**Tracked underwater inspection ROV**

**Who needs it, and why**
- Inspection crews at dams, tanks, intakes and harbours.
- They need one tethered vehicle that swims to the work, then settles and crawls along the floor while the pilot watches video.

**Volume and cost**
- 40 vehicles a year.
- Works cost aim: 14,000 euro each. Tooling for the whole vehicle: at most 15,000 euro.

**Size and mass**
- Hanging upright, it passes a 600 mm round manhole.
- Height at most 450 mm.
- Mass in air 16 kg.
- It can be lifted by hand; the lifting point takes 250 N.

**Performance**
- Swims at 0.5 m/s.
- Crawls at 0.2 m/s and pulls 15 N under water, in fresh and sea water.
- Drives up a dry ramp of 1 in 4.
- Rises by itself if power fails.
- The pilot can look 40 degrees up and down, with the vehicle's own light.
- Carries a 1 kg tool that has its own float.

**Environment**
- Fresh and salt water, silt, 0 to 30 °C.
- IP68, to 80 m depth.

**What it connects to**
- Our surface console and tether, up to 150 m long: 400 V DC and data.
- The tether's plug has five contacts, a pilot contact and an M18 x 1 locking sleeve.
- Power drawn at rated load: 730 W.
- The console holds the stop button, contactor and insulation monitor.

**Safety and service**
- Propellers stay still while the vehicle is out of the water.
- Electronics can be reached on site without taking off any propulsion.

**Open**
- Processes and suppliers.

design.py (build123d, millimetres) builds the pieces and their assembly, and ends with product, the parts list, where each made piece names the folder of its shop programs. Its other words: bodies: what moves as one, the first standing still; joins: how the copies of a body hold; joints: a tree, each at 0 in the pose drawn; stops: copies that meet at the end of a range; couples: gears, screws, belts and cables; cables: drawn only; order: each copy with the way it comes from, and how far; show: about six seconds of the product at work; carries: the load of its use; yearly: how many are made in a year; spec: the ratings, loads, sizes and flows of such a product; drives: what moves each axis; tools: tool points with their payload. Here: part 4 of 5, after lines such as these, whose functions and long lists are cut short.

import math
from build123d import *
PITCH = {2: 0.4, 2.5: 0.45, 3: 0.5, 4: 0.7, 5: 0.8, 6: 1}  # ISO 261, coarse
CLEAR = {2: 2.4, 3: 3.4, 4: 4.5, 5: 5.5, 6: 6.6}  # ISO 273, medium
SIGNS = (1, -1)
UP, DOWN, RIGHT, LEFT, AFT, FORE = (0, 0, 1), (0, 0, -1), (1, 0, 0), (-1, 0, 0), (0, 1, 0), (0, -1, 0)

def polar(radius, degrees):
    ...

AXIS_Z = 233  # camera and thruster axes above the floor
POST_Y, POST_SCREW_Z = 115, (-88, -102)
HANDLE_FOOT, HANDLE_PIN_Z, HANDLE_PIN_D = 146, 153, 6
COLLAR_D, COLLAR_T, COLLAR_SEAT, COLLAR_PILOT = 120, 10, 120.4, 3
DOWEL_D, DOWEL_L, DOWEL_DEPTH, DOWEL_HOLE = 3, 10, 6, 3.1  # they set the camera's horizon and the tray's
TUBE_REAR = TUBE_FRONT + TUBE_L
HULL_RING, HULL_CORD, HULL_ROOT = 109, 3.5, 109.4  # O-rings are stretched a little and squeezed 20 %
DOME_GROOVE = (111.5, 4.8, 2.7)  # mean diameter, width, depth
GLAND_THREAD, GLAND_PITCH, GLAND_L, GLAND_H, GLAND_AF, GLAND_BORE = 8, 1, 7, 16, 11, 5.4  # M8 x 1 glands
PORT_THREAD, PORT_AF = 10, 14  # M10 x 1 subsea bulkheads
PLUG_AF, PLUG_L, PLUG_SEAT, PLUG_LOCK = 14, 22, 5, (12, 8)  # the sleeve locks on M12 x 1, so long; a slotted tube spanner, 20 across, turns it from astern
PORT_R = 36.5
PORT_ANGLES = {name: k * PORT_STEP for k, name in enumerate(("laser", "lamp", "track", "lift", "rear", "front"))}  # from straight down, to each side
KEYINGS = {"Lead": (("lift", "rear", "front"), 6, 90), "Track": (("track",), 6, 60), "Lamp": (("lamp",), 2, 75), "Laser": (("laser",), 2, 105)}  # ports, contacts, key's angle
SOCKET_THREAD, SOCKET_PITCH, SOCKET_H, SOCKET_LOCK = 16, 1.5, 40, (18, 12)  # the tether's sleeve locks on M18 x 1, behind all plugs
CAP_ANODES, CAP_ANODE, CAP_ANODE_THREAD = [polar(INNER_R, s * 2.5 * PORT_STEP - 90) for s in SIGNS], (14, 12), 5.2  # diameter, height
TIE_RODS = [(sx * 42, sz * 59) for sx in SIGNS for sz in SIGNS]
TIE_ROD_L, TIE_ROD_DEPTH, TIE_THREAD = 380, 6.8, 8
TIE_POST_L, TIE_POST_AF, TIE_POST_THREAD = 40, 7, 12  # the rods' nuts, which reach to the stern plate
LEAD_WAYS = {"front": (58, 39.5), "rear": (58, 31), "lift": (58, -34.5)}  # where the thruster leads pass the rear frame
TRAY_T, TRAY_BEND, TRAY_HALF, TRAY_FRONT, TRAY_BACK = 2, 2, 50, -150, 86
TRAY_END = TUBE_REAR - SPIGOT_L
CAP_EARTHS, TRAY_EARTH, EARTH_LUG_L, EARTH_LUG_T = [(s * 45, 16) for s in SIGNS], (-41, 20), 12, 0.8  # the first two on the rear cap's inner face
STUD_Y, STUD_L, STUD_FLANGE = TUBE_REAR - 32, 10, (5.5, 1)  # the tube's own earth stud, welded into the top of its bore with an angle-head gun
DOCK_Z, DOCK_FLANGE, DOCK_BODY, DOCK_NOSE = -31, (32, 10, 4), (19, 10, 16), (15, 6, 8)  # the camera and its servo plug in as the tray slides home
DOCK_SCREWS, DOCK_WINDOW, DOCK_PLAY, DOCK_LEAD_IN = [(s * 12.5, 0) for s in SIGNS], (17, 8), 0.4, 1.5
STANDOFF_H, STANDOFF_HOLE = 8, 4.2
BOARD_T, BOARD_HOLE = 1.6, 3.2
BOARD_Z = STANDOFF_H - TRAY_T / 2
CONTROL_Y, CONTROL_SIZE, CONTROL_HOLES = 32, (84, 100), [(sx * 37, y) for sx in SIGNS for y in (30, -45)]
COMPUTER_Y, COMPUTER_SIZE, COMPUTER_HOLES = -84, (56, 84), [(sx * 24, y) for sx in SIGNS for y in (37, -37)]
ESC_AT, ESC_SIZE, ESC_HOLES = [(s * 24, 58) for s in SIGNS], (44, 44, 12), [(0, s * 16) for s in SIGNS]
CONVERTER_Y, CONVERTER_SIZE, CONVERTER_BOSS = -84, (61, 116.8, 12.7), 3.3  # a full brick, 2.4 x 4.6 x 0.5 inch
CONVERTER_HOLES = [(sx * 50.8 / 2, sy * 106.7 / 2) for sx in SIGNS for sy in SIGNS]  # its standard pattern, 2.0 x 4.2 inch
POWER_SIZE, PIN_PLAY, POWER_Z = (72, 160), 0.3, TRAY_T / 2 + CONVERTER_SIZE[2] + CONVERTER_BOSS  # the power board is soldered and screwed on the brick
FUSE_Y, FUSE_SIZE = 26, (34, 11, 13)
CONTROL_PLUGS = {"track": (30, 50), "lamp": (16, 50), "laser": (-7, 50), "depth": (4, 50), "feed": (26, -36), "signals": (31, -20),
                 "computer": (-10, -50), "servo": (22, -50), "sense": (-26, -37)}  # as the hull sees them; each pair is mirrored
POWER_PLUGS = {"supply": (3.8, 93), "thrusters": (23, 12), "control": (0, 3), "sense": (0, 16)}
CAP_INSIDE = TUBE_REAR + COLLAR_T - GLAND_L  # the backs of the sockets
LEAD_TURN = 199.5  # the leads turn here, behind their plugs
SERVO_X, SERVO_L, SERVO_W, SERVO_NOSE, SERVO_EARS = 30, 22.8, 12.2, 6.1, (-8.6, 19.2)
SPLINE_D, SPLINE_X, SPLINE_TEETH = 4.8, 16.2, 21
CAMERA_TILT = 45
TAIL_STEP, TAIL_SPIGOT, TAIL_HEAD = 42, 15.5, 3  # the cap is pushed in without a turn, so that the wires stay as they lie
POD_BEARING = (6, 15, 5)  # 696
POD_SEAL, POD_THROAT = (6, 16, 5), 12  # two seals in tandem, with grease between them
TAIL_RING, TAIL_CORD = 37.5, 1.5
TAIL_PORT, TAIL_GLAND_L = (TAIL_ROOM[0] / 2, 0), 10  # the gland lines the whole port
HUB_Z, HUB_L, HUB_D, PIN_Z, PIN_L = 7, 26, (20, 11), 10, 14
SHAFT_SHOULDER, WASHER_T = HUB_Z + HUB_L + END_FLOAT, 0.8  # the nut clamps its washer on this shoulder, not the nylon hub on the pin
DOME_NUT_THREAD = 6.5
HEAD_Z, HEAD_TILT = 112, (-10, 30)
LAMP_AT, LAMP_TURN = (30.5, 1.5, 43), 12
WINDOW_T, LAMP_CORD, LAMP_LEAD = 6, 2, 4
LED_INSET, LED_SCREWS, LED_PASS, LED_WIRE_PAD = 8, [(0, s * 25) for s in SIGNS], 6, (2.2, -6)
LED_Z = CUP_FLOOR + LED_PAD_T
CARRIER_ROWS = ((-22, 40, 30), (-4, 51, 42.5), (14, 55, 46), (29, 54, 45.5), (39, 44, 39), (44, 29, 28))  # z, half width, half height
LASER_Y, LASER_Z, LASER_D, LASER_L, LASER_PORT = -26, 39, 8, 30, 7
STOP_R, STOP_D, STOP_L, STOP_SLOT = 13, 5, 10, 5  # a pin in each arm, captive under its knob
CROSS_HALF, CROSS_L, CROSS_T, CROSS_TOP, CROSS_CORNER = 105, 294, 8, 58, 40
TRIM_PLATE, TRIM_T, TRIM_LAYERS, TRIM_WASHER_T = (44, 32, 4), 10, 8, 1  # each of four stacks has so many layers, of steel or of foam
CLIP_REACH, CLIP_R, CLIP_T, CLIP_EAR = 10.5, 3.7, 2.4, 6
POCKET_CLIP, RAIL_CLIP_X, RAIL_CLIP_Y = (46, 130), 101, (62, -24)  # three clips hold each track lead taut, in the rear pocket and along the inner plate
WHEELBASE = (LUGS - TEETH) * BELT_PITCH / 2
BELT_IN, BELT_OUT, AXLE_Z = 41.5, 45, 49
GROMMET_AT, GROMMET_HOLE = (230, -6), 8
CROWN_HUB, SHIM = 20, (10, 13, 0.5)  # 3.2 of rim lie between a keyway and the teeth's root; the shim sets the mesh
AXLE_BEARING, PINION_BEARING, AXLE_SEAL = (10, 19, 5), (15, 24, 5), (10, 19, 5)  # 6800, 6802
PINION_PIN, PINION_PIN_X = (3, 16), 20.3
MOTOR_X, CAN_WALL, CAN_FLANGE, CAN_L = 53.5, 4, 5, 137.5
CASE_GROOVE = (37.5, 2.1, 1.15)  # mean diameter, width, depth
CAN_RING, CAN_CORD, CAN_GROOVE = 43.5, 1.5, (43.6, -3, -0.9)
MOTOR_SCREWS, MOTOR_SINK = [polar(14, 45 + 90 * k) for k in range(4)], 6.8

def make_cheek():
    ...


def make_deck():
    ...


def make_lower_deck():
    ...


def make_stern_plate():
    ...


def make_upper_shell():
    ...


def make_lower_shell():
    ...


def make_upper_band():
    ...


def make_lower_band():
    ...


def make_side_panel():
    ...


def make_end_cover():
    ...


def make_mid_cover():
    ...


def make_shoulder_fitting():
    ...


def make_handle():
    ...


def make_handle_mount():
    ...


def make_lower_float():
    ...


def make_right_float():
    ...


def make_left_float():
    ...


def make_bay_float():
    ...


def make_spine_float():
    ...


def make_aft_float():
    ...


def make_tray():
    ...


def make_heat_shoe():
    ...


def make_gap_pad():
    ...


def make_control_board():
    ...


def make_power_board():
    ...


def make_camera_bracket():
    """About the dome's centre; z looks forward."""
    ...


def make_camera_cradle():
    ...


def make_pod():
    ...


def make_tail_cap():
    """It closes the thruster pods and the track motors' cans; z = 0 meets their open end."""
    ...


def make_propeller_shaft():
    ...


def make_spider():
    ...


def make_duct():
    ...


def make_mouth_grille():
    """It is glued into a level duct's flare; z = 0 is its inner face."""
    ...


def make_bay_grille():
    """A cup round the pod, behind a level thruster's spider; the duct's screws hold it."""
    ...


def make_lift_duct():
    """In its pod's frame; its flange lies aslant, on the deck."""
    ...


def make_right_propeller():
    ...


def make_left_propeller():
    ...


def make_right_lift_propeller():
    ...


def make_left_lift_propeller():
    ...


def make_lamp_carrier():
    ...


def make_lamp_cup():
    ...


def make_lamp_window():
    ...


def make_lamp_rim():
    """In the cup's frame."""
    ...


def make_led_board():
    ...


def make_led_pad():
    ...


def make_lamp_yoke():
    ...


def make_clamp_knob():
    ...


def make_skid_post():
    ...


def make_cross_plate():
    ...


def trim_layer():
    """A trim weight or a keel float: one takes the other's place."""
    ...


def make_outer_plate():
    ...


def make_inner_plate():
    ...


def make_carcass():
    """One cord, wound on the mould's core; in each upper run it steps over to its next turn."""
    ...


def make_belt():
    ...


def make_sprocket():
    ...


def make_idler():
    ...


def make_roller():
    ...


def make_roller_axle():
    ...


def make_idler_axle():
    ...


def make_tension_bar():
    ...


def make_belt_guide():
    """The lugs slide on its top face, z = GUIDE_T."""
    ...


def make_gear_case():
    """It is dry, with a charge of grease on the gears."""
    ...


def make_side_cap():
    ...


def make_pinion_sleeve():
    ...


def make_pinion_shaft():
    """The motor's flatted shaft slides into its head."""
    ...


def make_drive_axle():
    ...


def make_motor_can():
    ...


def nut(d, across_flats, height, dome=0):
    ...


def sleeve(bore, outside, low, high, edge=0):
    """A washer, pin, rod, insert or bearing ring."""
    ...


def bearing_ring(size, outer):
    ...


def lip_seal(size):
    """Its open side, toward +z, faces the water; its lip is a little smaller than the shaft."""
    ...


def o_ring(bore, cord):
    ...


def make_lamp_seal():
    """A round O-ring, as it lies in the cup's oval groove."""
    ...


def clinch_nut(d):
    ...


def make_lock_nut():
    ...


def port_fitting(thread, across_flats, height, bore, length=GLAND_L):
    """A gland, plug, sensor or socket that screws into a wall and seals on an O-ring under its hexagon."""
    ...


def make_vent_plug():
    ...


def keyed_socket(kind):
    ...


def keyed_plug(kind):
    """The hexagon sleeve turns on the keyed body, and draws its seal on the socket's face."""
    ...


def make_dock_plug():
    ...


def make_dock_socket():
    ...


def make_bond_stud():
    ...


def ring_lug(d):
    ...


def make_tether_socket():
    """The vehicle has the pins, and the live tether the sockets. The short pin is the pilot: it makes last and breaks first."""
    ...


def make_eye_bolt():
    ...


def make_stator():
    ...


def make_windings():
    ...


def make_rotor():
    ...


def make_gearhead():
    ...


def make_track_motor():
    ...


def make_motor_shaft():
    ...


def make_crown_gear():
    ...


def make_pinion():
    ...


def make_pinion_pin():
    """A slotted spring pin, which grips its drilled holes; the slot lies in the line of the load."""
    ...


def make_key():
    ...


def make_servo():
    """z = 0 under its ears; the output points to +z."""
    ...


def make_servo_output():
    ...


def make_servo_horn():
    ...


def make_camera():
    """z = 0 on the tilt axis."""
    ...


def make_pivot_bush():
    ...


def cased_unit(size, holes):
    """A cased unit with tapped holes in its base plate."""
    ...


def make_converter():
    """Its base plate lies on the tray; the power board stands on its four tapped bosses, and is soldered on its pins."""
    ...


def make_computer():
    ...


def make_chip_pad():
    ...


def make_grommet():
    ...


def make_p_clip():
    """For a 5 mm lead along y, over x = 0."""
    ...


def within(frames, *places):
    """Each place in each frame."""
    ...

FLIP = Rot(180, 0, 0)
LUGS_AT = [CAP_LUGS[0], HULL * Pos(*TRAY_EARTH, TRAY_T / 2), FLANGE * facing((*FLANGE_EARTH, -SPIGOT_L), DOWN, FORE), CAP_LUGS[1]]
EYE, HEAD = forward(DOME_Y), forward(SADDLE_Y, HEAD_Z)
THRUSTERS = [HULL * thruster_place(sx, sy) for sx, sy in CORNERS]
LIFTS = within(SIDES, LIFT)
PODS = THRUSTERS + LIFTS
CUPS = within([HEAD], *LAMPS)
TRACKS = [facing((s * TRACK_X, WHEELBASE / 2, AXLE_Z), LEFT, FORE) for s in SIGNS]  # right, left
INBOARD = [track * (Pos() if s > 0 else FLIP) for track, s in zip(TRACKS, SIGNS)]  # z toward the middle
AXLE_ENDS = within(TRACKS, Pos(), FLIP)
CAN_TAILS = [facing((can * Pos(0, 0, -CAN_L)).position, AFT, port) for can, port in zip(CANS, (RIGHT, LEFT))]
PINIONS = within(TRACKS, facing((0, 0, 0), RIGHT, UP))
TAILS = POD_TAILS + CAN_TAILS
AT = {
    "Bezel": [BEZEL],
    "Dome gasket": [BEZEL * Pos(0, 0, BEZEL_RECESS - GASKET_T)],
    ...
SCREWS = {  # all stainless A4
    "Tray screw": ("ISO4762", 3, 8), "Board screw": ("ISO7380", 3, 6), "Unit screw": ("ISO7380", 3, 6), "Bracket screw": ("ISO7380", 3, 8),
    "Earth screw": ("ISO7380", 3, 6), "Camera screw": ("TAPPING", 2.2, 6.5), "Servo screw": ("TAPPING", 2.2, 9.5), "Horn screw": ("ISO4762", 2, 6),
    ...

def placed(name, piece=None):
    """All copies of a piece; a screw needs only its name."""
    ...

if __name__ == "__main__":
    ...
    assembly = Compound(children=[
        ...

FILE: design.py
        *placed("Lead plug", keyed_plug("Lead")),  # Lead plug
        *placed("Track socket", keyed_socket("Track")),  # Track socket
        *placed("Track plug", keyed_plug("Track")),  # Track plug
        *placed("Lamp socket", keyed_socket("Lamp")),  # Lamp socket
        *placed("Lamp plug", keyed_plug("Lamp")),  # Lamp plug
        *placed("Laser socket", keyed_socket("Laser")),  # Laser socket
        *placed("Laser plug", keyed_plug("Laser")),  # Laser plug
        *placed("Tether socket", make_tether_socket()),  # Tether socket
        *placed("Vent plug", make_vent_plug()),  # Vent plug
        *placed("Depth sensor", port_fitting(GLAND_THREAD, GLAND_AF, 8, 0)),  # Depth sensor
        *placed("Cap anode", sleeve(CLEAR[4], CAP_ANODE[0], 0, CAP_ANODE[1], 1)),  # Cap anode
        *placed("Cap anode screw"),  # Cap anode screw
        *placed("Tray", make_tray()),  # Tray
        *placed("Tray screw"),  # Tray screw
        *placed("Standoff", sleeve(3, STANDOFF_HOLE, 0, STANDOFF_H)),  # Standoff
        *placed("Power standoff", sleeve(3, STANDOFF_HOLE, 0, POWER_Z + TRAY_T / 2)),  # Power standoff
        *placed("Board screw"),  # Board screw
        *placed("Unit screw"),  # Unit screw
        *placed("Power board", make_power_board()),  # Power board
        *placed("Control board", make_control_board()),  # Control board
        *placed("Computer", make_computer()),  # Computer
        *placed("Chip pad", make_chip_pad()),  # Chip pad
        *placed("Thruster controller", cased_unit(ESC_SIZE, ESC_HOLES)),  # Thruster controller
        *placed("Converter", make_converter()),  # Converter
        *placed("Fuse holder", cased_unit(FUSE_SIZE, [(0, 0)])),  # Fuse holder
        *placed("Heat shoe", make_heat_shoe()),  # Heat shoe
        *placed("Gap pad", make_gap_pad()),  # Gap pad
        *placed("Earth lug", ring_lug(3)),  # Earth lug
        *placed("Earth screw"),  # Earth screw
        *placed("Bond stud", make_bond_stud()),  # Bond stud
        *placed("Bond lug", ring_lug(4)),  # Bond lug
        *placed("Bond washer", sleeve(4.3, 9, 0, WASHER_T)),  # Bond washer
        *placed("Bond nut", make_lock_nut()),  # Bond nut
        *placed("Earth nut", clinch_nut(3)),  # Earth nut
        *placed("Dock plug", make_dock_plug()),  # Dock plug
        *placed("Dock socket", make_dock_socket()),  # Dock socket
        *placed("Dock screw"),  # Dock screw
        *placed("Camera bracket", make_camera_bracket()),  # Camera bracket
        *placed("Bracket screw"),  # Bracket screw
        *placed("Camera cradle", make_camera_cradle()),  # Camera cradle
        *placed("Camera", make_camera()),  # Camera
        *placed("Camera screw"),  # Camera screw
        *placed("Tilt servo", make_servo()),  # Tilt servo
        *placed("Servo output", make_servo_output()),  # Servo output
        *placed("Servo horn", make_servo_horn()),  # Servo horn
        *placed("Servo screw"),  # Servo screw
        *placed("Horn screw"),  # Horn screw
        *placed("Pivot bush", make_pivot_bush()),  # Pivot bush
        *placed("Pivot pin", sleeve(0, 4, 0, 10, 0.3)),  # Pivot pin
        *placed("Cheek", make_cheek()),  # Cheek
        *placed("Cheek screw"),  # Cheek screw
        *placed("Stern plate", make_stern_plate()),  # Stern plate
        *placed("Tether eye", make_eye_bolt()),  # Tether eye
        *placed("Eye nut", nut(6, 10, 3)),  # Eye nut
        *placed("Stern screw"),  # Stern screw
        *placed("Anode", sleeve(CLEAR[4], 22, 0, 8, 1)),  # Anode
        *placed("Anode screw"),  # Anode screw
        *placed("Skid post", make_skid_post()),  # Skid post
        *placed("Aft float", make_aft_float()),  # Aft float
        *placed("Post screw"),  # Post screw
        *placed("Spine float", make_spine_float()),  # Spine float
        *placed("End cover", make_end_cover()),  # End cover
        *placed("Mid cover", make_mid_cover()),  # Mid cover
        *placed("Cover screw"),  # Cover screw
        *placed("Handle", make_handle()),  # Handle
        *placed("Handle mount", make_handle_mount()),  # Handle mount
        *placed("Mount screw"),  # Mount screw
        *placed("Handle pin", sleeve(0, HANDLE_PIN_D, 0, 16, 0.5)),  # Handle pin
        *placed("Lock screw"),  # Lock screw
        *placed("Deck", make_deck()),  # Deck
        *placed("Lower deck", make_lower_deck()),  # Lower deck
        *placed("Deck screw"),  # Deck screw
        *placed("Deck nut", clinch_nut(4)),  # Deck nut
        *placed("Lift nut", clinch_nut(3)),  # Lift nut
        *placed("Side panel", make_side_panel()),  # Side panel
        *placed("Panel screw"),  # Panel screw
        *placed("Right float", make_right_float()),  # Right float
        *placed("Left float", make_left_float()),  # Left float
        *placed("Lower float", make_lower_float()),  # Lower float
        *placed("Bay float", make_bay_float()),  # Bay float
        *placed("Upper shell", make_upper_shell()),  # Upper shell
        *placed("Upper band", make_upper_band()),  # Upper band
        *placed("Lower shell", make_lower_shell()),  # Lower shell
        *placed("Lower band", make_lower_band()),  # Lower band
        *placed("Band screw"),  # Band screw
        *placed("Shoulder fitting", make_shoulder_fitting()),  # Shoulder fitting
        *placed("Shell screw"),  # Shell screw
        *placed("Pod", make_pod()),  # Pod
        *placed("Stator", make_stator()),  # Stator
        *placed("Windings", make_windings()),  # Windings
        *placed("Rotor", make_rotor()),  # Rotor
        *placed("Propeller shaft", make_propeller_shaft()),  # Propeller shaft
        *placed("Pod bearing inner", bearing_ring(POD_BEARING, False)),  # Pod bearing inner
        *placed("Pod bearing outer", bearing_ring(POD_BEARING, True)),  # Pod bearing outer
        *placed("Pod seal", lip_seal(POD_SEAL)),  # Pod seal
        *placed("Tail cap", make_tail_cap()),  # Tail cap
        *placed("Tail seal", o_ring(TAIL_RING, TAIL_CORD)),  # Tail seal
        *placed("Tail screw"),  # Tail screw

        *placed("Tail penetrator", port_fitting(GLAND_THREAD, GLAND_AF, GLAND_H, GLAND_BORE, TAIL_GLAND_L)),  # Tail penetrator
        *placed("Drive pin", sleeve(0, 2, 0, PIN_L, 0.2)),  # Drive pin
        *placed("Right propeller", make_right_propeller()),  # Right propeller
        *placed("Left propeller", make_left_propeller()),  # Left propeller
        *placed("Right lift propeller", make_right_lift_propeller()),  # Right lift propeller
        *placed("Left lift propeller", make_left_lift_propeller()),  # Left lift propeller
        *placed("Propeller washer", sleeve(4.3, 9, 0, WASHER_T)),  # Propeller washer
        *placed("Propeller nut", nut(4, 7, 5, dome=4.6)),  # Propeller nut
        *placed("Spider", make_spider()),  # Spider
        *placed("Pod screw"),  # Pod screw
        *placed("Lift duct", make_lift_duct()),  # Lift duct
        *placed("Lift screw"),  # Lift screw
        *placed("Lift duct screw"),  # Lift duct screw
        *placed("Mouth grille", make_mouth_grille()),  # Mouth grille
        *placed("Bay grille", make_bay_grille()),  # Bay grille
        *placed("Duct", make_duct()),  # Duct
        *placed("Duct screw"),  # Duct screw
        *placed("Ear screw"),  # Ear screw
        *placed("Lamp yoke", make_lamp_yoke()),  # Lamp yoke
        *placed("Yoke screw"),  # Yoke screw
        *placed("Stop pin", sleeve(0, STOP_D, 0, STOP_L, 0.5)),  # Stop pin
        *placed("Lamp carrier", make_lamp_carrier()),  # Lamp carrier
        *placed("Knob insert", sleeve(6, 7, -10, 0)),  # Knob insert
        *placed("Clamp knob", make_clamp_knob()),  # Clamp knob
        *placed("Lamp cup", make_lamp_cup()),  # Lamp cup
        *placed("Lamp penetrator", port_fitting(GLAND_THREAD, GLAND_AF, GLAND_H, LAMP_LEAD + 0.2)),  # Lamp penetrator
        *placed("LED pad", make_led_pad()),  # LED pad
        *placed("LED board", make_led_board()),  # LED board
        *placed("LED screw"),  # LED screw
        *placed("Lamp seal", make_lamp_seal()),  # Lamp seal
        *placed("Lamp window", make_lamp_window()),  # Lamp window
        *placed("Lamp rim", make_lamp_rim()),  # Lamp rim
        *placed("Rim screw"),  # Rim screw
        *placed("Cup screw"),  # Cup screw
        *placed("Laser", sleeve(0, LASER_D, -LASER_L, 0, 0.3)),  # Laser
        *placed("Cross plate", make_cross_plate()),  # Cross plate
        *placed("Skid bolt"),  # Skid bolt
        *placed("Trim weight", trim_layer()),  # Trim weight
        *placed("Trim screw"),  # Trim screw
        *placed("Trim washer", sleeve(4.3, 12, 0, TRIM_WASHER_T)),  # Trim washer
        *placed("Trim nut", make_lock_nut()),  # Trim nut
        *placed("Payload screw"),  # Payload screw
        *placed("Keel float", trim_layer()),  # Keel float
        *placed("Lead clip", make_p_clip()),  # Lead clip
        *placed("Clip screw"),  # Clip screw
        *placed("Inner plate", make_inner_plate()),  # Inner plate
        *placed("Outer plate", make_outer_plate()),  # Outer plate
        *placed("Grommet", make_grommet()),  # Grommet
        *placed("Cross screw"),  # Cross screw
        *placed("Inner screw"),  # Inner screw
        *placed("Outer screw"),  # Outer screw
        *placed("Guide screw"),  # Guide screw
        *placed("Belt", make_belt()),  # Belt
        *placed("Carcass", make_carcass()),  # Carcass
        *placed("Belt guide", make_belt_guide()),  # Belt guide
        *placed("Roller axle", make_roller_axle()),  # Roller axle
        *placed("Roller", make_roller()),  # Roller
        *placed("Idler axle", make_idler_axle()),  # Idler axle
        *placed("Idler", make_idler()),  # Idler
        *placed("Tension bar", make_tension_bar()),  # Tension bar
        *placed("Jack screw"),  # Jack screw
        *placed("Jack nut", nut(5, 8, 4.7)),  # Jack nut
        *placed("Gear case", make_gear_case()),  # Gear case
        *placed("Side cap", make_side_cap()),  # Side cap
        *placed("Side seal", o_ring(CASE_GROOVE[0] - CAN_CORD, CAN_CORD)),  # Side seal
        *placed("Side screw"),  # Side screw
        *placed("Axle bearing inner", bearing_ring(AXLE_BEARING, False)),  # Axle bearing inner
        *placed("Axle bearing outer", bearing_ring(AXLE_BEARING, True)),  # Axle bearing outer
        *placed("Axle seal", lip_seal(AXLE_SEAL)),  # Axle seal
        *placed("Drive axle", make_drive_axle()),  # Drive axle
        *placed("Key", make_key()),  # Key
        *placed("Crown gear", make_crown_gear()),  # Crown gear
        *placed("Gear shim", sleeve(*SHIM[:2], 0, SHIM[2])),  # Gear shim
        *placed("Sprocket", make_sprocket()),  # Sprocket
        *placed("Sprocket washer", sleeve(4.3, 9, 0, WASHER_T)),  # Sprocket washer
        *placed("Sprocket screw"),  # Sprocket screw
        *placed("Pinion", make_pinion()),  # Pinion
        *placed("Pinion shaft", make_pinion_shaft()),  # Pinion shaft
        *placed("Pinion pin", make_pinion_pin()),  # Pinion pin
        *placed("Pinion sleeve", make_pinion_sleeve()),  # Pinion sleeve
        *placed("Pinion bearing inner", bearing_ring(PINION_BEARING, False)),  # Pinion bearing inner
        *placed("Pinion bearing outer", bearing_ring(PINION_BEARING, True)),  # Pinion bearing outer
        *placed("Motor can", make_motor_can()),  # Motor can
        *placed("Can seal", o_ring(CAN_RING, CAN_CORD)),  # Can seal
        *placed("Can screw"),  # Can screw
        *placed("Gearhead", make_gearhead()),  # Gearhead
        *placed("Track motor", make_track_motor()),  # Track motor
        *placed("Motor shaft", make_motor_shaft()),  # Motor shaft
        *placed("Motor screw"),  # Motor screw
    ])


# ---------------------------------------------------------------- The product
YELLOW, SILVER, BLACK = "#f7cf0a paint", "#d4d6d9 paint", "#1d1d1f plastic"
ALU, SHEET, STAINLESS, ALLOY, ACETAL = "aluminium 6061-T6", "aluminium 5052-H32", "stainless steel 316", "alloy steel 42CrMo4", "acetal (POM)"
BRIGHT, GREY, DARK = "aluminium", "#77777a anodised", "#202022 anodised"
THRUSTER_NAMES = ["front right", "front left", "rear right", "rear left", "right lift", "left lift"]
PROPELLERS = ["Right propeller-1", "Right propeller-2", "Left propeller-1", "Left propeller-2", "Right lift propeller-1", "Left lift propeller-1"]
TRACK_NAMES = ["right", "left"]
THRUSTER_MOTOR = "frameless brushless motor 40 x 25, bore 8, 24 V 4 A, 0.35 N m at 2400 rpm"
TRACK_MOTOR = "planetary gear motor 36 mm, 24 V, 60 rpm, 3 N m, encoder"
MITRE_GEAR = "stock mitre gear module 1.5, 20 teeth, case-hardened with a soft hub"
TILT_SERVO = "hobby servo micro 13 g, metal gears, 0.18 N m"


def thread(male, d, start, end, at=(0, 0), pitch=None):
    return {"male": male, "d": d, "pitch": pitch or PITCH[d], "from": [*at, start], "to": [*at, end]}


def made(name, material, finish, **more):
    return {name: {"folder": name.lower().replace(" ", "_"), "material": material, "finish": finish, **more}}


def unit(name, bought, material, finish, grams, **more):
    return {name: {"bought": bought, "material": material, "finish": finish, "grams": grams, **more}}


def port_unit(name, bought, grams, d=GLAND_THREAD, *more_threads, length=GLAND_L):
    """What screws into an aluminium wall is of aluminium too, so that the two make no cell in salt water."""
    return unit(name, f"{bought}, hard-anodised aluminium", "aluminium", GREY, grams, threads=[thread(True, d, 0, -length, pitch=GLAND_PITCH), *more_threads])


def standard(name, bought, **more):
    return {name: {"bought": bought, **more}}


PENETRATOR = "compression cable gland M8 x 1 with O-ring and strain relief, 30 bar"
PIECES = [
    made("Bezel", ALU, BRIGHT, threads=[thread(False, 4, 0, TIE_THREAD, at) for at in TIE_RODS]),
    made("Dome gasket", "rubber EPDM", "black rubber"), made("Front flange", ALU, DARK), made("Tube", ALU, DARK), made("Rear cap", ALU, DARK),
    made("Rear frame", SHEET, DARK), made("Saddle", SHEET, DARK), made("Tray", SHEET, BRIGHT), made("Heat shoe", ALU, BRIGHT),
    made("Power board", "FR4", "green"), made("Control board", "FR4", "green"), made("LED board", "FR4", "white"), made("LED pad", "silicone", "grey rubber"),
    made("Camera bracket", "PA12", BLACK), made("Camera cradle", "PA12", BLACK),
    made("Cheek", SHEET, BRIGHT), made("Stern plate", SHEET, BRIGHT), made("Skid post", SHEET, BRIGHT), made("Deck", SHEET, YELLOW), made("Lower deck", SHEET, YELLOW),
    made("End cover", "PA12", YELLOW), made("Mid cover", "PA12", SILVER), made("Side panel", "PA12", YELLOW),
    made("Upper shell", "PA12", YELLOW), made("Lower shell", "PA12", YELLOW), made("Upper band", "PA12", SILVER), made("Lower band", "PA12", SILVER),
    made("Handle", ALU, BRIGHT), made("Handle mount", ALU, DARK), made("Shoulder fitting", ALU, GREY),
    *[made(f"{name} float", "foam", BLACK) for name in ("Right", "Left", "Spine", "Lower", "Keel", "Aft")],  # not soft, but rigid closed-cell PVC of 130 kg/m3, for 100 m
    made("Bay float", "foam", "#f7cf0a plastic"), made("Trim weight", STAINLESS, "stainless steel"),
    made("Pod", ALU, DARK), made("Tail cap", ALU, DARK), made("Lift duct", "PA12", BLACK),
    made("Propeller shaft", STAINLESS, "stainless steel"), made("Spider", SHEET, BRIGHT), made("Duct", ALU, BRIGHT, inside="#47474a paint"),
    made("Mouth grille", "PA12", BLACK), made("Bay grille", "PA12", BLACK),
    *[made(name, "PA12", BLACK) for name in ("Right propeller", "Left propeller", "Right lift propeller", "Left lift propeller")],
    made("Lamp yoke", ALU, DARK), made("Lamp carrier", "PA12", SILVER), made("Clamp knob", STAINLESS, "stainless steel"),
    made("Lamp cup", ALU, BRIGHT), made("Lamp rim", ALU, BRIGHT),
    made("Lamp window", "PC", "#e9e9ec plastic"),  # clear, with a frosted face that looks white
    made("Cross plate", SHEET, BRIGHT), made("Inner plate", SHEET, BRIGHT), made("Outer plate", ACETAL, BLACK),
    made("Belt", "rubber EPDM", "black rubber"), made("Belt guide", "HDPE", BLACK), made("Roller", "HDPE", BLACK), made("Idler", "HDPE", BLACK),
    made("Roller axle", STAINLESS, "stainless steel"), made("Idler axle", STAINLESS, "stainless steel"), made("Tension bar", ALU, BRIGHT),
    made("Gear case", ALU, DARK), made("Side cap", ALU, DARK), made("Drive axle", STAINLESS, "stainless steel"), made("Sprocket", ALU, BRIGHT),
    made("Motor can", ALU, DARK), made("Pinion shaft", ALLOY, "steel"), made("Pinion sleeve", ALU, BRIGHT),

    *[standard(name, f"TAPPING {d}x{length}" if kind == "TAPPING" else f"{kind} M{d}x{length}", material="stainless steel A4", finish="stainless steel")
      for name, (kind, d, length) in SCREWS.items()],
    *[standard(name, size, material="stainless steel A4", finish="stainless steel") for name, size in (
        ("Tie rod", f"ROD M4x{TIE_ROD_L}"), ("Eye nut", "ISO4035 M6"), ("Jack nut", "ISO4032 M5"), ("Trim nut", "ISO10511 M4"), ("Propeller washer", "ISO7089 M4"),
        ("Trim washer", "ISO7093 M4"), ("Bond nut", "ISO10511 M4"), ("Bond washer", "ISO7089 M4"), ("Power standoff", f"STANDOFF M3x{POWER_Z + TRAY_T / 2:g}"),
        ("Sprocket washer", "ISO7089 M4"), ("Pivot pin", "ISO2338 4x10"), ("Handle pin", "ISO2338 6x16"), ("Drive pin", f"ISO2338 2x{PIN_L}"),
        ("Stop pin", f"ISO2338 {STOP_D}x{STOP_L}"), ("Clocking pin", f"ISO2338 {DOWEL_D}x{DOWEL_L}"),
        ("Deck nut", "CLINCH M4"), ("Lift nut", "CLINCH M3"), ("Earth nut", "CLINCH M3"), ("Standoff", "STANDOFF M3x8"))],
    standard("Knob insert", "INSERT M6x10"),
    unit("Propeller nut", "self-locking dome nut DIN 986 M4, stainless A4", STAINLESS, "stainless steel", 1.7, threads=[thread(False, 4, 0, DOME_NUT_THREAD)]),
    unit("Tie post", f"hexagon standoff M4 x {TIE_POST_L}, tapped at both ends, stainless A4", STAINLESS, "stainless steel", 11,
         threads=[thread(False, 4, 0, TIE_POST_THREAD), thread(False, 4, TIE_POST_L, TIE_POST_L - TIE_POST_THREAD)]),
    *[standard(name, f"ORING {bore:g}x{cord:g}", material="rubber NBR") for name, bore, cord in (
        ("Dome seal", DOME_GROOVE[0] - HULL_CORD, HULL_CORD), ("Hull seal", HULL_RING, HULL_CORD), ("Tail seal", TAIL_RING, TAIL_CORD),
        ("Side seal", CASE_GROOVE[0] - CAN_CORD, CAN_CORD), ("Can seal", CAN_RING, CAN_CORD))],
    *[standard(f"{name} bearing {ring}", f"BEARING {size}") for name, size in (("Pod", 696), ("Axle", 6800), ("Pinion", 6802)) for ring in ("inner", "outer")],
    unit("Lamp seal", "O-ring 59 x 2, NBR, laid in an oval groove", "rubber NBR", "black rubber", 0.7),
    unit("Pod seal", "rotary shaft seal 6 x 16 x 5, pressure type 10 bar, FKM, stainless spring", "rubber FKM", "black rubber", 1.9),
    unit("Axle seal", "rotary shaft seal 10 x 19 x 5 with dirt lip, pressure type 10 bar, FKM, stainless spring", "rubber FKM", "black rubber", 2.5),
    unit("Dome", "acrylic dome port 114 x 5 with flange", "acrylic", "#4a2a86 clear", 120),  # clear; the colour is its coating's sheen
    port_unit("Tail penetrator", f"{PENETRATOR}, long thread, for a 5 mm lead", 3.7, length=TAIL_GLAND_L),
    port_unit("Lamp penetrator", f"{PENETRATOR}, for a {LAMP_LEAD} mm lead", 3.5),
    *[port_unit(f"{kind} socket", f"subsea bulkhead socket M10 x 1 with O-ring and wires, {contacts} contacts of 5 A, key at {key} degrees, 30 bar", 8, PORT_THREAD,
                thread(True, PLUG_LOCK[0], PLUG_SEAT, PLUG_SEAT + PLUG_LOCK[1], pitch=GLAND_PITCH)) for kind, (_, contacts, key) in KEYINGS.items()],
    *[unit(f"{kind} plug", f"subsea plug moulded on its lead, with face seal and free-turning hexagon sleeve M12 x 1, {contacts} contacts of 5 A, key at {key} degrees, 30 bar",
           "pa6", "black plastic", 5, threads=[thread(False, PLUG_LOCK[0], 1, PLUG_LOCK[1], pitch=GLAND_PITCH)]) for kind, (_, contacts, key) in KEYINGS.items()],
    *[unit(f"Dock {half}", f"self-aligning drawer {half} with wires, 9 contacts of 2 A and an earthing shell, floats 1.5", "pa6", "black plastic", 7,
           threads=[thread(False, 3, 0, DOCK_FLANGE[2], at) for at in DOCK_SCREWS]) for half in ("plug", "socket")],
    unit("Bond stud", f"weld stud M4 x {STUD_L}, ISO 13918 PT, aluminium AlMg3", "aluminium 5052-H32", BRIGHT, 0.3, threads=[thread(True, 4, 2, STUD_L)]),
    unit("Bond lug", "toothed ring terminal M4, 1 mm2", "brass", "tin", 0.8),
    unit("Earth lug", "toothed ring terminal M3, 1 mm2", "brass", "tin", 0.6),
    unit("Fuse holder", "covered chassis fuse holder with fuse 5 x 20, 5 A slow, 400 V DC", "pa6", "black plastic", 7, threads=[thread(False, 3, 0, 6)]),
    unit("Gap pad", "soft self-adhesive thermal gap pad 56 x 18 x 2.5, 6 W/m K, with slip film", "silicone", "grey rubber", 8),
    unit("Chip pad", "self-adhesive thermal gap pad 30 x 30 x 1.5, 3 W/m K", "silicone", "grey rubber", 4),
    unit("Carcass", "aramid cord 1 mm, dipped for rubber, 1200 N, 11.4 m", "fabric", "black fabric", 13),
    unit("Tether socket", "keyed wet-mate bulkhead inlet M16 x 1.5, 5 shrouded pins and a short pilot, 600 V 10 A, for a locking sleeve M18 x 1", STAINLESS,
         "stainless steel", 56, threads=[thread(True, SOCKET_THREAD, 0, -GLAND_L, pitch=SOCKET_PITCH)]),
    port_unit("Vent plug", "vacuum test port M8 x 1 with O-ring and hexagon cap", 6),
    port_unit("Depth sensor", "depth and temperature sensor M8 x 1, 30 bar, I2C, 5 V", 4),
    unit("Converter", "isolated DC-DC converter, full brick, 400 V to 24 V 50 A", "aluminium", "black plastic", 200,
         threads=[thread(False, 3, 0, CONVERTER_SIZE[2] + CONVERTER_BOSS, at) for at in CONVERTER_HOLES]),
    unit("Thruster controller", "three-channel sensorless brushless motor driver 24 V, 3 x 10 A", "aluminium", "#23409a paint", 45,
         threads=[thread(False, 3, 0, 6, at) for at in ESC_HOLES]),
    unit("Computer", "single-board computer with power-line modem and attitude sensor, 5 V 1.5 A", "FR4", "green", 55),
    unit("Camera", "USB camera module 1080p with wide-angle lens, 5 V 0.2 A", "FR4", "black plastic", 16),
    unit("Tilt servo", TILT_SERVO, "pa6, glass-filled", "black plastic", 12.7),
    unit("Servo output", TILT_SERVO, "brass", "brass", 0.7, threads=[thread(False, 2, SERVO_X - SPLINE_X, SERVO_X - SPLINE_X - 4.6)]),
    unit("Servo horn", "short double horn for a 21-tooth spline of 4.8, aluminium", "aluminium", BRIGHT, 0.3),
    unit("Pivot bush", "flanged plain bush 4 x 5.5 x 6, flange 9.5, plastic", "pom", "black plastic", 0.2),
    unit("Tether eye", "eye bolt M6, 75 kg, stainless A2", "stainless steel 304", "stainless steel", 45, threads=[thread(True, 6, 0, -13)]),
    unit("Anode", "zinc disc anode 22 x 8", "zinc", "grey zinc", 20),
    unit("Cap anode", "zinc button anode 14 x 12", "zinc", "grey zinc", 11.5),
    unit("Stator", THRUSTER_MOTOR, "laminated silicon steel", "steel", 105), unit("Windings", THRUSTER_MOTOR, "copper, potted", "copper", 18),
    unit("Rotor", THRUSTER_MOTOR, "steel ring with neodymium magnets", "nickel", 78),
    unit("Laser", "submersible laser pointer module 8 x 30, 5 V 1 mW", "brass", "black paint", 8),
    unit("Gearhead", TRACK_MOTOR, "steel and zinc", "steel", 181.7, threads=[thread(False, 3, 0, -7, at) for at in MOTOR_SCREWS]),
    unit("Track motor", TRACK_MOTOR, "zinc steel", "grey zinc steel", 227), unit("Motor shaft", TRACK_MOTOR, "steel C45", "steel", 11),
    unit("Crown gear", f"{MITRE_GEAR}, finished bore 10 with two keyways", "steel 16MnCr5", "blackened steel", 24),
    unit("Pinion", f"{MITRE_GEAR}, finished bore 12 with a pin hole", "steel 16MnCr5", "blackened steel", 28),
    unit("Pinion pin", "slotted spring pin ISO 8752 {} x {}, heavy duty, 6.32 kN".format(*PINION_PIN), "spring steel", "oiled spring steel", 0.528),
    unit("Gear shim", "shim ring DIN 988 10 x 13 x 0.5", "spring steel", "steel", 0.2),
    unit("Key", "parallel key DIN6885 A 3 x 3 x 10, steel C45", "steel C45", "steel", 0.7),
    unit("Grommet", "slit rubber grommet for an 8 mm hole, 8 x 5, 3 mm panel", "rubber", "black rubber", 0.4),
    unit("Lead bush", "slit nylon cable bush for a 6.5 mm hole, bore 5.3, 10 long", "pa6", "black plastic", 0.2),
    unit("Lead clip", "nylon P-clip 5 mm, 10 wide, M4, black", "pa6", "black plastic", 0.6, flexible=True),
]


def copies(name, *numbers):
    return [f"{name}-{n}" for n in numbers or range(1, len(AT[name]) + 1)]


def spot(at):
    return [round(v, 2) + 0 for v in (at.position if isinstance(at, Location) else at)]


def heading(way):
    return [round(v, 4) + 0 for v in (way.z_axis.direction if isinstance(way, Location) else way)]


def pair(n):
    """The numbers of the two copies that unit n has of a piece."""
    return 2 * n - 1, 2 * n


def batch(n, count):
    return range((n - 1) * count + 1, n * count + 1)


# ---------------------------------------------------------------- What moves
BODIES, JOINTS, COUPLES, DRIVES = {"hull": []}, [], [], []


def hinge(name, members, at, axis, **more):
    BODIES[name] = members
    JOINTS.append({"name": name, "type": "hinge", "on": "hull", "moves": name, "at": spot(at), "axis": heading(axis), **more})


# A propeller takes the motor's rated torque at the speed given, and then pushes about 30 N. The lift thrusters' jets leave by open water both ways:
#   2 x 30 N x cos 20, less a quarter for the upper grille, spokes and the way down, is about 40 N; the lower grille's loss has to be measured. Under way they drift, and have 30 of room for it;
#   while they lift, the computer drives with the pair that blows out of the bay, so that no level jet crosses them.
# Trim: a steel layer in the place of a keel float adds 1.05 N. With its two the vehicle is about 1.4 N light in fresh water, so that it rises
#   without power; sea water takes four more, one to a stack, which come in the box. All 32 make it 30 N heavy, 25 in the sea, which the lift thrusters still raise.
# Crawling: whenever a track runs under water, the computer has the lift thrusters push down. With a friction of 0.6 the belts then pull 23 N in swimming
#   trim and 40 N with all steel (15 N by the steel alone), before the lower grilles' loss, against 4 N of the vehicle's own drag. The drives' 140 N are for the deck, where it weighs 180 N.
# Its centre of buoyancy lies 30 over its centre of gravity, which rights it with 5.4 N m x sin(pitch). The thrust acts 28 over the centre of drag,
#   so the computer holds it to 50 N, which one pair gives before its grilles' loss, and the pitch to 15 degrees, in free water.
for n, name in enumerate(THRUSTER_NAMES, 1):
    hinge(f"{name} propeller", [f"{part}-{n}" for part in ("Propeller shaft", "Rotor", "Drive pin", "Propeller washer", "Propeller nut")]
          + [PROPELLERS[n - 1], *copies("Pod bearing inner", *pair(n))], PODS[n - 1], PODS[n - 1])
    DRIVES.append({"joint": f"{name} propeller", "by": [f"Stator-{n}", f"Rotor-{n}"], "rated": 0.35, "peak": 0.7, "speed": 6 * (2400 if "lift" in name else 1500)})
for n, side in enumerate(TRACK_NAMES, 1):
    track, belt = f"{side} track", f"Belt-{n}"
    hinge(track, [f"{part}-{n}" for part in ("Drive axle", "Crown gear", "Gear shim")]
          + [c for part in ("Key", "Sprocket", "Sprocket washer", "Sprocket screw", "Axle bearing inner") for c in copies(part, *pair(n))], TRACKS[n - 1], RIGHT)
    hinge(f"{side} pinion", [f"{part}-{n}" for part in ("Pinion", "Pinion shaft", "Pinion pin", "Motor shaft")] + copies("Pinion bearing inner", *pair(n)),
          PINIONS[n - 1], FORE)
    COUPLES.append({"follows": f"{side} pinion", "drive": track, "ratio": 1, "between": [f"Pinion-{n}", f"Crown gear-{n}"]})
    DRIVES.append({"joint": track, "by": [f"Gearhead-{n}", f"Motor shaft-{n}"], "rated": 3, "peak": 6, "speed": 6 * 60})
    for wheel, places in (("Idler", ("inner", "outer")), ("Roller", ("rear", "front"))):
        for k, place in zip(pair(n), places):
            name = f"{side} {place} {wheel.lower()}"
            hinge(name, [f"{wheel}-{k}"], AT[wheel][k - 1], RIGHT)
            if wheel == "Idler":  # the passing lugs turn the rollers too, which no couple lists
                COUPLES.append({"follows": name, "drive": track, "between": [f"Idler-{k}", f"Sprocket-{k}"], "belt": belt})
hinge("camera tilt", [c for part in ("Camera cradle", "Camera", "Camera screw", "Servo output", "Servo horn", "Horn screw", "Pivot pin") for c in copies(part)],
      EYE, RIGHT, range=[-CAMERA_TILT, CAMERA_TILT])
DRIVES.append({"joint": "camera tilt", "by": ["Tilt servo-1", "Servo output-1"], "rated": 0.06, "peak": 0.18, "speed": 60})
hinge("lamp tilt", [c for part in ("Lamp carrier", "Knob insert", "Clamp knob", "Lamp cup", "Lamp penetrator", "LED pad", "LED board", "LED screw", "Lamp seal",
                                   "Lamp window", "Lamp rim", "Rim screw", "Cup screw", "Laser") for c in copies(part)],
      HEAD, RIGHT, range=list(HEAD_TILT), holds_by=["Clamp knob-1", "Lamp yoke-1"])


def joined(how, name, hosts):
    """Each copy of a piece, joined to its host; hosts share the copies evenly."""
    each = len(AT[name]) // len(hosts)
    return [[copy, hosts[k // each], how] for k, copy in enumerate(copies(name))]


JOINS = [
    # Every machine screw, but those of anodes and earth lugs, goes in with medium thread-locker, which no join lists
    *joined("glue", "Stator", copies("Pod")), *joined("glue", "Rotor", copies("Propeller shaft")),
    *joined("press", "Pod bearing inner", copies("Propeller shaft")), *joined("press", "Pod seal", copies("Pod")),
    *joined("press", "Axle bearing outer", copies("Side cap")), *joined("press", "Axle seal", copies("Side cap")),
    *joined("press", "Pinion bearing inner", copies("Pinion shaft")), *joined("glue", "Pinion sleeve", copies("Gear case")),
    *joined("press", "Pinion pin", copies("Pinion shaft")),
    # These m6 pins are only a tight push fit in their reamed holes; the pieces that they carry keep them in
    *joined("press", "Drive pin", copies("Propeller shaft")), *joined("press", "Stop pin", ["Lamp yoke-1"]),
    *joined("press", "Clocking pin", ["Bezel-1", "Rear cap-1"]),
    # The pivot bush is a push fit, captive by its flange; the slit bushes spring into their holes
    *joined("press", "Pivot bush", ["Camera bracket-1"]), *joined("press", "Lead bush", ["Rear frame-1"]),
    # Standoffs and the nuts in decks and tray are clinched, and the knurled inserts are melted in
    *joined("press", "Standoff", ["Tray-1"]), *joined("press", "Power standoff", ["Tray-1"]), *joined("press", "Earth nut", ["Tray-1"]),
    *joined("press", "Lift nut", copies("Deck")), *joined("press", "Deck nut", copies("Deck") + copies("Lower deck")), *joined("press", "Knob insert", ["Lamp carrier-1"]),
    *joined("glue", "Pivot pin", ["Camera cradle-1"]), *joined("glue", "Laser", ["Lamp carrier-1"]), *joined("glue", "Gap pad", copies("Heat shoe")),
    *joined("weld", "Bond stud", ["Tube-1"]), *joined("glue", "Chip pad", ["Computer-1"]), *joined("solder", "Power board", ["Converter-1"]),
    *joined("overmould", "Belt", copies("Carcass")),
    *joined("glue", "Right float", copies("Deck")), *joined("glue", "Left float", copies("Deck")), *joined("glue", "Bay float", copies("Deck")),
    *joined("glue", "Spine float", copies("Cheek")), *joined("glue", "Mouth grille", copies("Duct")),
    *joined("glue", "Aft float", ["Skid post-1"]), *joined("glue", "Lower float", copies("Lower deck")),
]


# ---------------------------------------------------------------- Order of assembly
def put(what, way=None, travel=30):
    return [{"put": [what] if isinstance(what, str) else list(what), **({"from": heading(way), "travel": travel} if way else {})}]


def fit(name, *numbers, travel=None, back=False):
    """Copies that go in along their own z, those of one direction in one step."""
    travel = travel or (SCREWS[name][2] + 2 if name in SCREWS else 20)
    ways = {}
    for n in numbers or range(1, len(AT[name]) + 1):
        ways.setdefault(tuple(heading(AT[name][n - 1] * FLIP if back else AT[name][n - 1])), []).append(f"{name}-{n}")
    return [step for way, names in ways.items() for step in put(names, way, travel)]


def group(name, *steps):
    return [{"group": name, "steps": [step for some in steps for step in some]}]


def bearing(name, n, way, travel=20):
    return put([f"{name} bearing {ring}-{n}" for ring in ("inner", "outer")], way, travel)


def tail_group(n):
    return group(f"tail {n}", put(f"Tail cap-{n}"), fit("Tail seal", n), fit("Tail penetrator", n))


def pod_steps(n):
    """The lead is spliced before the cap goes in, and its slack drawn back through the gland; the seals go on over a fitting sleeve."""
    behind = PODS[n - 1] * FLIP
    return [*put(f"Propeller shaft-{n}"), *bearing("Pod", 2 * n - 1, PODS[n - 1], 55), *put(f"Pod-{n}", PODS[n - 1], 110),
            *put([f"{part}-{n}" for part in ("Stator", "Windings", "Rotor")], behind, 60), *bearing("Pod", 2 * n, behind), *put(f"@tail {n}", behind),
            *fit("Tail screw", *pair(n)), *[step for k in pair(n) for step in fit("Pod seal", k, travel=50)]]


def propeller_steps(n):
    return [*fit("Drive pin", n), *put(PROPELLERS[n - 1], PODS[n - 1], 40), *fit("Propeller washer", n), *fit("Propeller nut", n)]


def thruster_groups(n):
    duct = group(f"duct {n}", put(f"Duct-{n}"), fit("Mouth grille", n))
    return tail_group(n) + duct + group(f"thruster {n}", pod_steps(n), fit("Spider", n, travel=50), fit("Pod screw", *batch(n, 3)), propeller_steps(n),
                                        put(f"@duct {n}", THRUSTERS[n - 1], 60), fit("Bay grille", n, travel=80, back=True), fit("Duct screw", *batch(n, 3)))


def lift_groups(n):
    pod = len(THRUSTERS) + n
    return tail_group(pod) + group(f"lift {n}", pod_steps(pod), fit("Lift duct", n, travel=60), fit("Lift screw", *batch(n, 3)), propeller_steps(pod))


def deck_groups(n):
    return [*group(f"deck {n}", put(f"Deck-{n}"), fit("Deck nut", *pair(n)), fit("Lift nut", *batch(n, 4)), put(copies("Bay float", *pair(n)), DOWN)),
            *group(f"lower deck {n}", put(f"Lower deck-{n}"), fit("Deck nut", *pair(n + 2)))]


def shell_group(level, n, way, screws):
    return group(f"{level.lower()} shell {n}", put(f"{level} shell-{n}"), put(f"{level} band-{n}", way), fit("Band screw", *batch(screws, 4)))


def lamp_group(n):
    return group(f"lamp {n}", put(f"Lamp cup-{n}"), fit("Lamp penetrator", n), fit("LED pad", n), fit("LED board", n), fit("LED screw", *pair(n)),
                 fit("Lamp seal", n), fit("Lamp window", n), fit("Lamp rim", n), fit("Rim screw", *pair(n)))


def track_groups(n):
    tail, inward = len(PODS) + n, INBOARD[n - 1]
    caps = [step for k in pair(n) for step in group(f"side cap {k}", put(f"Side cap-{k}"), bearing("Axle", k, AXLE_ENDS[k - 1] * FLIP), fit("Axle seal", k))]
    return [
        *tail_group(tail), *caps,
        *group(f"motor {n}", put(f"Motor can-{n}"), put([f"{part}-{n}" for part in ("Gearhead", "Track motor", "Motor shaft")], FORE, 170),
               fit("Motor screw", *batch(n, 4)), put(f"@tail {tail}", FORE), fit("Tail screw", *pair(tail)), fit("Can seal", n, travel=30)),
        *group(f"pinion {n}", put(f"Pinion shaft-{n}"), bearing("Pinion", 2 * n, AFT, 40), put(f"Pinion sleeve-{n}", AFT, 45), bearing("Pinion", 2 * n - 1, AFT),
               put(f"Pinion-{n}", AFT), fit("Pinion pin", n)),
        *group(f"axle {n}", put(f"Drive axle-{n}"), fit("Key", *pair(n)), fit("Crown gear", n, travel=40), fit("Gear shim", n)),
        *group(f"drive {n}", put(f"Gear case-{n}"), fit("Side seal", *pair(n)), put(f"@side cap {2 * n}", AXLE_ENDS[2 * n - 1]), put(f"@axle {n}", TRACKS[n - 1], 70),
               put(f"@side cap {2 * n - 1}", TRACKS[n - 1]), fit("Side screw", *batch(n, 6)), put(f"@pinion {n}", FORE, 70), put(f"@motor {n}", FORE, 70),
               fit("Can screw", *batch(n, 4)), fit("Sprocket", *pair(n)), fit("Sprocket washer", *pair(n)), fit("Sprocket screw", *pair(n))),
        *group(f"belt {n}", put(f"Carcass-{n}"), [{"put": [f"Belt-{n}"], "in_place": "poured"}]),
        *group(f"idlers {n}", put(f"Idler axle-{n}"), put(f"Idler-{2 * n - 1}", inward), put(f"Idler-{2 * n}", inward * FLIP)),
        *group(f"tensioner {n}", put(f"Jack screw-{n}"), put(f"Jack nut-{n}", FORE, 65), put(f"Tension bar-{n}", FORE, 65), put(f"Inner plate-{n}", inward),
               fit("Inner screw", 6 * n - 1), fit("Grommet", n)),
    ]


def track_steps(n):
    outward, first = INBOARD[n - 1] * FLIP, 6 * n - 5
    return [*put(f"@tensioner {n}", outward), *fit("Cross screw", *batch(n, 4)), *put(f"@drive {n}", outward, 80), *fit("Inner screw", first, first + 1),
            *put(copies("Roller axle", *pair(n)), outward), *fit("Inner screw", first + 2, first + 3), *put(copies("Roller", *pair(n)), outward, 70),
            *put(f"Belt guide-{n}", outward, 70), *fit("Guide screw", *pair(n)), *put(f"@idlers {n}", FORE), *fit("Inner screw", first + 5),
            *put(f"@belt {n}", outward, 80), *put(f"Outer plate-{n}", outward), *fit("Outer screw", *batch(n, 6)),
            *fit("Guide screw", *pair(n + 2))]


def trim_copies(layer):
    return [f"{name}-{n}" for name in ("Trim weight", "Keel float") for n, at in enumerate(AT[name], 1) if round(at.position.Z) == CROSS_TOP + layer * TRIM_T]


OUTWARD = {1: RIGHT, 2: LEFT}
STERN_SCREWS = [n for n, at in enumerate(AT["Cheek screw"], 1) if at.position.Y > 0]
ORDER = [
    *group("cap", put("Rear cap-1"), fit("Hull seal", 3, back=True), fit("Hull seal", 4, back=True), fit("Clocking pin", 2), fit("Tether socket"), fit("Vent plug"),
           fit("Depth sensor"), *[fit(f"{kind} socket") for kind in KEYINGS], fit("Cap anode"), fit("Cap anode screw"), fit("Earth lug", 1, 4), fit("Earth screw", 1, 4)),
    *group("computer", put("Computer-1"), fit("Chip pad")),
    *group("tray", put("Tray-1"), fit("Standoff", back=True), fit("Power standoff", back=True), fit("Earth nut"), fit("Thruster controller"), fit("Converter"),
           fit("Fuse holder"), put(copies("Heat shoe"), UP), fit("Unit screw"), put(copies("Gap pad", 1, 2), RIGHT), put(copies("Gap pad", 3, 4), LEFT),
           fit("Earth lug", 2), fit("Earth screw", 2), fit("Dock plug"), fit("Dock screw", 1, 2),
           fit("Power board"), fit("Control board"), put("@computer", DOWN), fit("Board screw"), put("@cap", AFT), fit("Tray screw")),
    *group("camera", put("Camera bracket-1"), fit("Dock socket"), fit("Dock screw", 3, 4), fit("Pivot bush", travel=8), fit("Camera cradle", travel=40),
           fit("Servo horn", back=True), put(["Tilt servo-1", "Servo output-1"], RIGHT), fit("Servo screw"), fit("Horn screw"), fit("Pivot pin"), fit("Camera"),
           fit("Camera screw"), put("Front flange-1", AFT, 70), fit("Bracket screw"), fit("Earth lug", 3), fit("Earth screw", 3),
           fit("Hull seal", 1, back=True), fit("Hull seal", 2, back=True), fit("Dome seal", travel=40)),
    *put("Bezel-1"), *fit("Clocking pin", 1), *put("Dome gasket-1", AFT), *put("Dome-1", AFT, 70), *put("@camera", AFT, 50),
    *group("tube", put("Tube-1"), *[fit(f"Bond {part}", travel=12) for part in ("stud", "lug", "washer", "nut")]), *put("@tube", AFT), *put("@tray", AFT, 320),
    *put("Saddle-1", DOWN), *fit("Tie rod", back=True, travel=50), *put("Rear frame-1", AFT, 50), *fit("Tie post"),
    *[step for n, way in OUTWARD.items() for step in (
        *group(f"cheek {n}", put(f"Cheek-{n}"), put(f"Handle mount-{n}", way), fit("Mount screw", *pair(n)), put(f"Spine float-{n}", OUTWARD[3 - n])),
        *put(f"@cheek {n}", way, 130))],
    *fit("Cheek screw", *[n for n in range(1, len(AT["Cheek screw"]) + 1) if n not in STERN_SCREWS]),
    *put(copies("Skid post"), DOWN, 50), *fit("Post screw"), *fit("End cover", travel=60), *fit("Mid cover", travel=60), *fit("Cover screw"),
    *[step for n, way in OUTWARD.items() for step in (*deck_groups(n), *put(f"@deck {n}", way), *put(f"@lower deck {n}", way))], *fit("Deck screw"),
    *[step for n, at in enumerate(LIFTS, 1) for step in (*lift_groups(n), *put(f"@lift {n}", at, 120))], *fit("Lift duct screw"),
    *[step for n, at in enumerate(THRUSTERS, 1) for step in (*thruster_groups(n), *put(f"@thruster {n}", at, 150))], *fit("Ear screw"),
    *put("Side panel-1", RIGHT, 40), *put("Side panel-2", LEFT, 40), *fit("Panel screw"), *fit("Right float"), *fit("Left float"), *fit("Lower float"),
    *[step for n, way in OUTWARD.items() for step in (
        *shell_group("Upper", n, UP, n), {"put": [f"@upper shell {n}"], "path": [heading(Vector(UP) * 52), heading(Vector(way) * 150)]})],
    *fit("Shoulder fitting"), *fit("Shell screw", 1, 2, 3, 4), *put("Handle-1", UP), *fit("Handle pin"), *fit("Lock screw"),
    *put("Lamp yoke-1", DOWN), *fit("Yoke screw"), *lamp_group(1), *lamp_group(2),
    *group("lamp head", put("Lamp carrier-1"), fit("Knob insert"), fit("Laser", back=True, travel=70), put("@lamp 1", CUPS[0], 45), put("@lamp 2", CUPS[1], 45), fit("Cup screw")),
    *put("@lamp head", FORE, 50), *fit("Stop pin"), *fit("Clamp knob"),
    *track_groups(1), *track_groups(2),
    *group("skid", put("Cross plate-1"), track_steps(1), track_steps(2), put(copies("Lead clip"), DOWN), fit("Clip screw"), fit("Payload screw"),
           fit("Trim screw"), *[put(trim_copies(k), UP, 100) for k in range(TRIM_LAYERS)], fit("Trim washer"), fit("Trim nut")),
    *put("@skid", DOWN, 120), *fit("Skid bolt"), *put("Aft float-1", AFT, 100), *put("Aft float-2", AFT, 100),
    # The lower shells slide on over the belts, so a thruster is changed with the skid in place. The leads are laid and plugged in last.
    *[step for n, way in OUTWARD.items() for step in (*shell_group("Lower", n, DOWN, n + 2), *put(f"@lower shell {n}", way, 150))], *fit("Shell screw", 5, 6, 7, 8),
    *fit("Lead bush"), *[step for kind in KEYINGS for step in fit(f"{kind} plug")],
    *group("stern", put("Stern plate-1"), fit("Tether eye"), fit("Eye nut"), fit("Anode"), fit("Anode screw")),
    *put("@stern", AFT, 50), *fit("Stern screw"), *fit("Cheek screw", *STERN_SCREWS),
]


# ---------------------------------------------------------------- Leads
def lead(d, *corners, finish="black rubber", ends_on=None):
    """A lead through corners in the hull's frame, bent to a little over three diameters; ends_on is (body, number of last corners that it carries)."""
    points = [c.position if isinstance(c, Location) else Vector(*c) + Vector(0, 0, AXIS_Z) for c in corners]
    ways = [(b - a).normalized() for a, b in zip(points, points[1:])]
    body, carried = ends_on or ("hull", 0)
    through = [[body if carried == len(points) else "hull", spot(points[0]), heading(ways[0])]]
    for k, (before, after) in enumerate(zip(ways, ways[1:]), 1):
        reach, on = 3.1 * d * math.tan(math.radians(before.get_angle(after)) / 2), body if k >= len(points) - carried else "hull"
        through += [[on, spot(points[k] + way * (s * reach)), heading(way)] for s, way in ((-1, before), (1, after))[:2 if reach > 0.5 else 1]]
    return {"d": d, "finish": finish, "through": [*through, [body, spot(points[-1]), heading(ways[-1])]]}


def port(name, side):
    return polar(PORT_R, side * PORT_ANGLES[name] - 90)


def from_plug(name, side, behind=LEAD_TURN):
    """From a plug on the rear cap to so far behind the hull's centre."""
    x, z = port(name, side)
    return [(x, TUBE_REAR + COLLAR_T + PLUG_SEAT + PLUG_L, z), (x, behind, z)]


def socket_wires(name, side, start, d=3):
    """From a board or controller to the back of a socket."""
    x, z = port(name, side)
    return lead(d, start, (start[0], start[1] + 14, start[2]), (x, TRAY_END + 8, z), (x, CAP_INSIDE, z), finish="grey plastic")


def thruster_lead(n):
    side, name = SIGNS[(n - 1) % 2], ("front", "rear", "lift")[(n - 1) // 2]
    x, z = LEAD_WAYS[name]
    bay = {"front": [(x, 20, z), (57, -2, 32)], "rear": [(x, 26, z)], "lift": [(x, TAIL_PORT[0], z)]}[name]
    gland = [TAILS[n - 1] * Pos(*TAIL_PORT, at) for at in (-TAIL_HEAD - GLAND_H - (13 if name == "lift" else 19), TAIL_SPIGOT + 1)]
    return lead(5, *from_plug(name, side), (side * x, LEAD_TURN, z), *[(side * a, b, c) for a, b, c in bay], *gland)


def control_plug(name, side=1):
    x, y = CONTROL_PLUGS[name]
    return side * x, CONTROL_Y + y, -BOARD_Z - BOARD_T - 1.5

def power_plug(name, side=1, up=0):
    x, y = POWER_PLUGS[name]
    return side * x, CONVERTER_Y + y, POWER_Z + BOARD_T + up


def track_lead(n):
    """Between the aft floats, down through the cross plate, along its pockets and its rail, and into the track."""
    side, belly, (x, y), behind = SIGNS[n - 1], CROSS_TOP - CROSS_T - AXIS_Z, POCKET_CLIP, LEAD_TURN + 1
    sunk, low, rail = belly - CLIP_T + CLIP_R, belly - CLIP_R, RAIL_CLIP_X
    across, high = WHEELBASE / 2 - GROMMET_AT[0], AXLE_Z + GROMMET_AT[1] - AXIS_Z
    gland = [TAILS[len(PODS) + n - 1] * Pos(*TAIL_PORT, at) for at in (MOTOR_X + CAN_L - GROMMET_AT[0], TAIL_SPIGOT - 2)]
    way = [(5.5, behind, -58), (5.5, behind, -85), (5.5, y, -85), (2.7, y, sunk), (x + 13, y, sunk), (73, 105, sunk), (86, 91, low), (rail, 75, low),
           (rail, RAIL_CLIP_Y[1] - 12, low), (rail - 12, across + 22, high), (rail - 12, across, high), (CROSS_HALF + 4, across, high)]
    return lead(5, *from_plug("track", side, behind), *[(side * a, b, c) for a, b, c in way], *gland)


def motor_wires():
    """From the splices in the cans' tail caps to the plugs: two wires for each track motor, and a grey lead for its encoder."""
    return [lead(d, *[tail * Pos(TAIL_PORT[0], y, TAIL_SPIGOT + z) for z in (-2, 7)], finish=f"{colour} plastic")
            for tail in CAN_TAILS for colour, d, y in (("red", 1.3, -1.8), ("grey", 2, 0), ("black", 1.3, 1.8))]


def lamp_lead(n):
    side, level, behind = SIGNS[n - 1], HEAD_Z + LAMP_AT[1] - AXIS_Z, LEAD_TURN - 4
    return lead(LAMP_LEAD, *from_plug("lamp", side, behind), (side * 4.5, behind, -58), (side * 4.5, behind, -75), (side * 4.5, 0, -75), (side * 4.5, -70, level),
                (side * 4.5, -POST_Y, level), *[CUPS[n - 1] * Pos(0, 0, z) for z in (-GLAND_H - 8, LED_Z + BOARD_T)], ends_on=("lamp tilt", 2))


def lamp_wires():
    """The two cores of each lamp's lead, soldered to their pads."""
    top, (x, y) = LED_Z + BOARD_T, LED_WIRE_PAD
    return [lead(0.9, *within([cup], (s, 0, top), (s, 0, top + 3), (s * x, y, top + 3), (s * x, y, top)), finish=f"{colour} plastic", ends_on=("lamp tilt", 4))
            for cup in CUPS for s, colour in zip(SIGNS, ("red", "black"))]


def laser_lead():
    level = HEAD_Z + LASER_Y - AXIS_Z
    return lead(3, *from_plug("laser", 1, LEAD_TURN - 7), (0, LEAD_TURN - 7, -85), (0, 20, -85), (0, -70, level), (0, -POST_Y, level + 12),
                *[HEAD * Pos(0, LASER_Y, z) for z in (CARRIER_ROWS[0][0] - 3, LASER_Z - LASER_L)], ends_on=("lamp tilt", 2))


def supply_leads():
    """From the tether's pins. The 400 V wires are double-insulated, and run in the middle of the tube."""
    fuse, high = TRAY_T / 2 + FUSE_SIZE[2], 24
    earth, tray, flange, bond, stud = (lug * Pos(EARTH_LUG_L, 0, 1.6) for lug in LUGS_AT + AT["Bond lug"])
    flange_y = flange.position.Y

    def from_pin(x):
        return (x, CAP_INSIDE, 3), (x, TRAY_END + 4, 3), (x, TRAY_BACK + 9, high)

    return [
        lead(2.5, *from_pin(4), (12, FUSE_Y + 30, high), (12, FUSE_Y, high), (12, FUSE_Y, fuse), finish="orange plastic"),
        lead(2.5, (-12, FUSE_Y, fuse), (-12, FUSE_Y, 40), power_plug("supply", -1, 21), power_plug("supply", -1), finish="orange plastic"),
        lead(2.5, *from_pin(0), (0, FUSE_Y + 30, high), (3, FUSE_Y + 6, 40), power_plug("supply", 1, 21), power_plug("supply"), finish="white plastic"),
        lead(2, (-5, CAP_INSIDE, 0), (-5, TRAY_END - 1.6, 0), earth * Pos(16, 0, 0), earth, finish="green plastic"),
        lead(2, *from_pin(-4), (-20, FUSE_Y + 20, high), (-21, TRAY_EARTH[1], high), tray * Pos(8, 0, 0), tray, finish="green plastic"),
        lead(2, bond, bond * Pos(16, 0, 0), (18, 100, 32), (30, 52, 38), (0, 52, 48), stud * Pos(12, 0, 0), stud, finish="green plastic"),
        lead(2, (DOCK_BODY[0] / 2, flange_y, DOCK_Z), (30, flange_y, DOCK_Z), flange * Pos(9, 0, 0), flange, finish="green plastic"),
        lead(3, (0, CAP_INSIDE, -4), (0, TRAY_END + 4, -4), (12, TRAY_BACK + 4, -32), (7, COMPUTER_Y + 32, -32),
             (7, COMPUTER_Y + 32, -BOARD_Z - BOARD_T - 11), finish="blue plastic"),
    ]
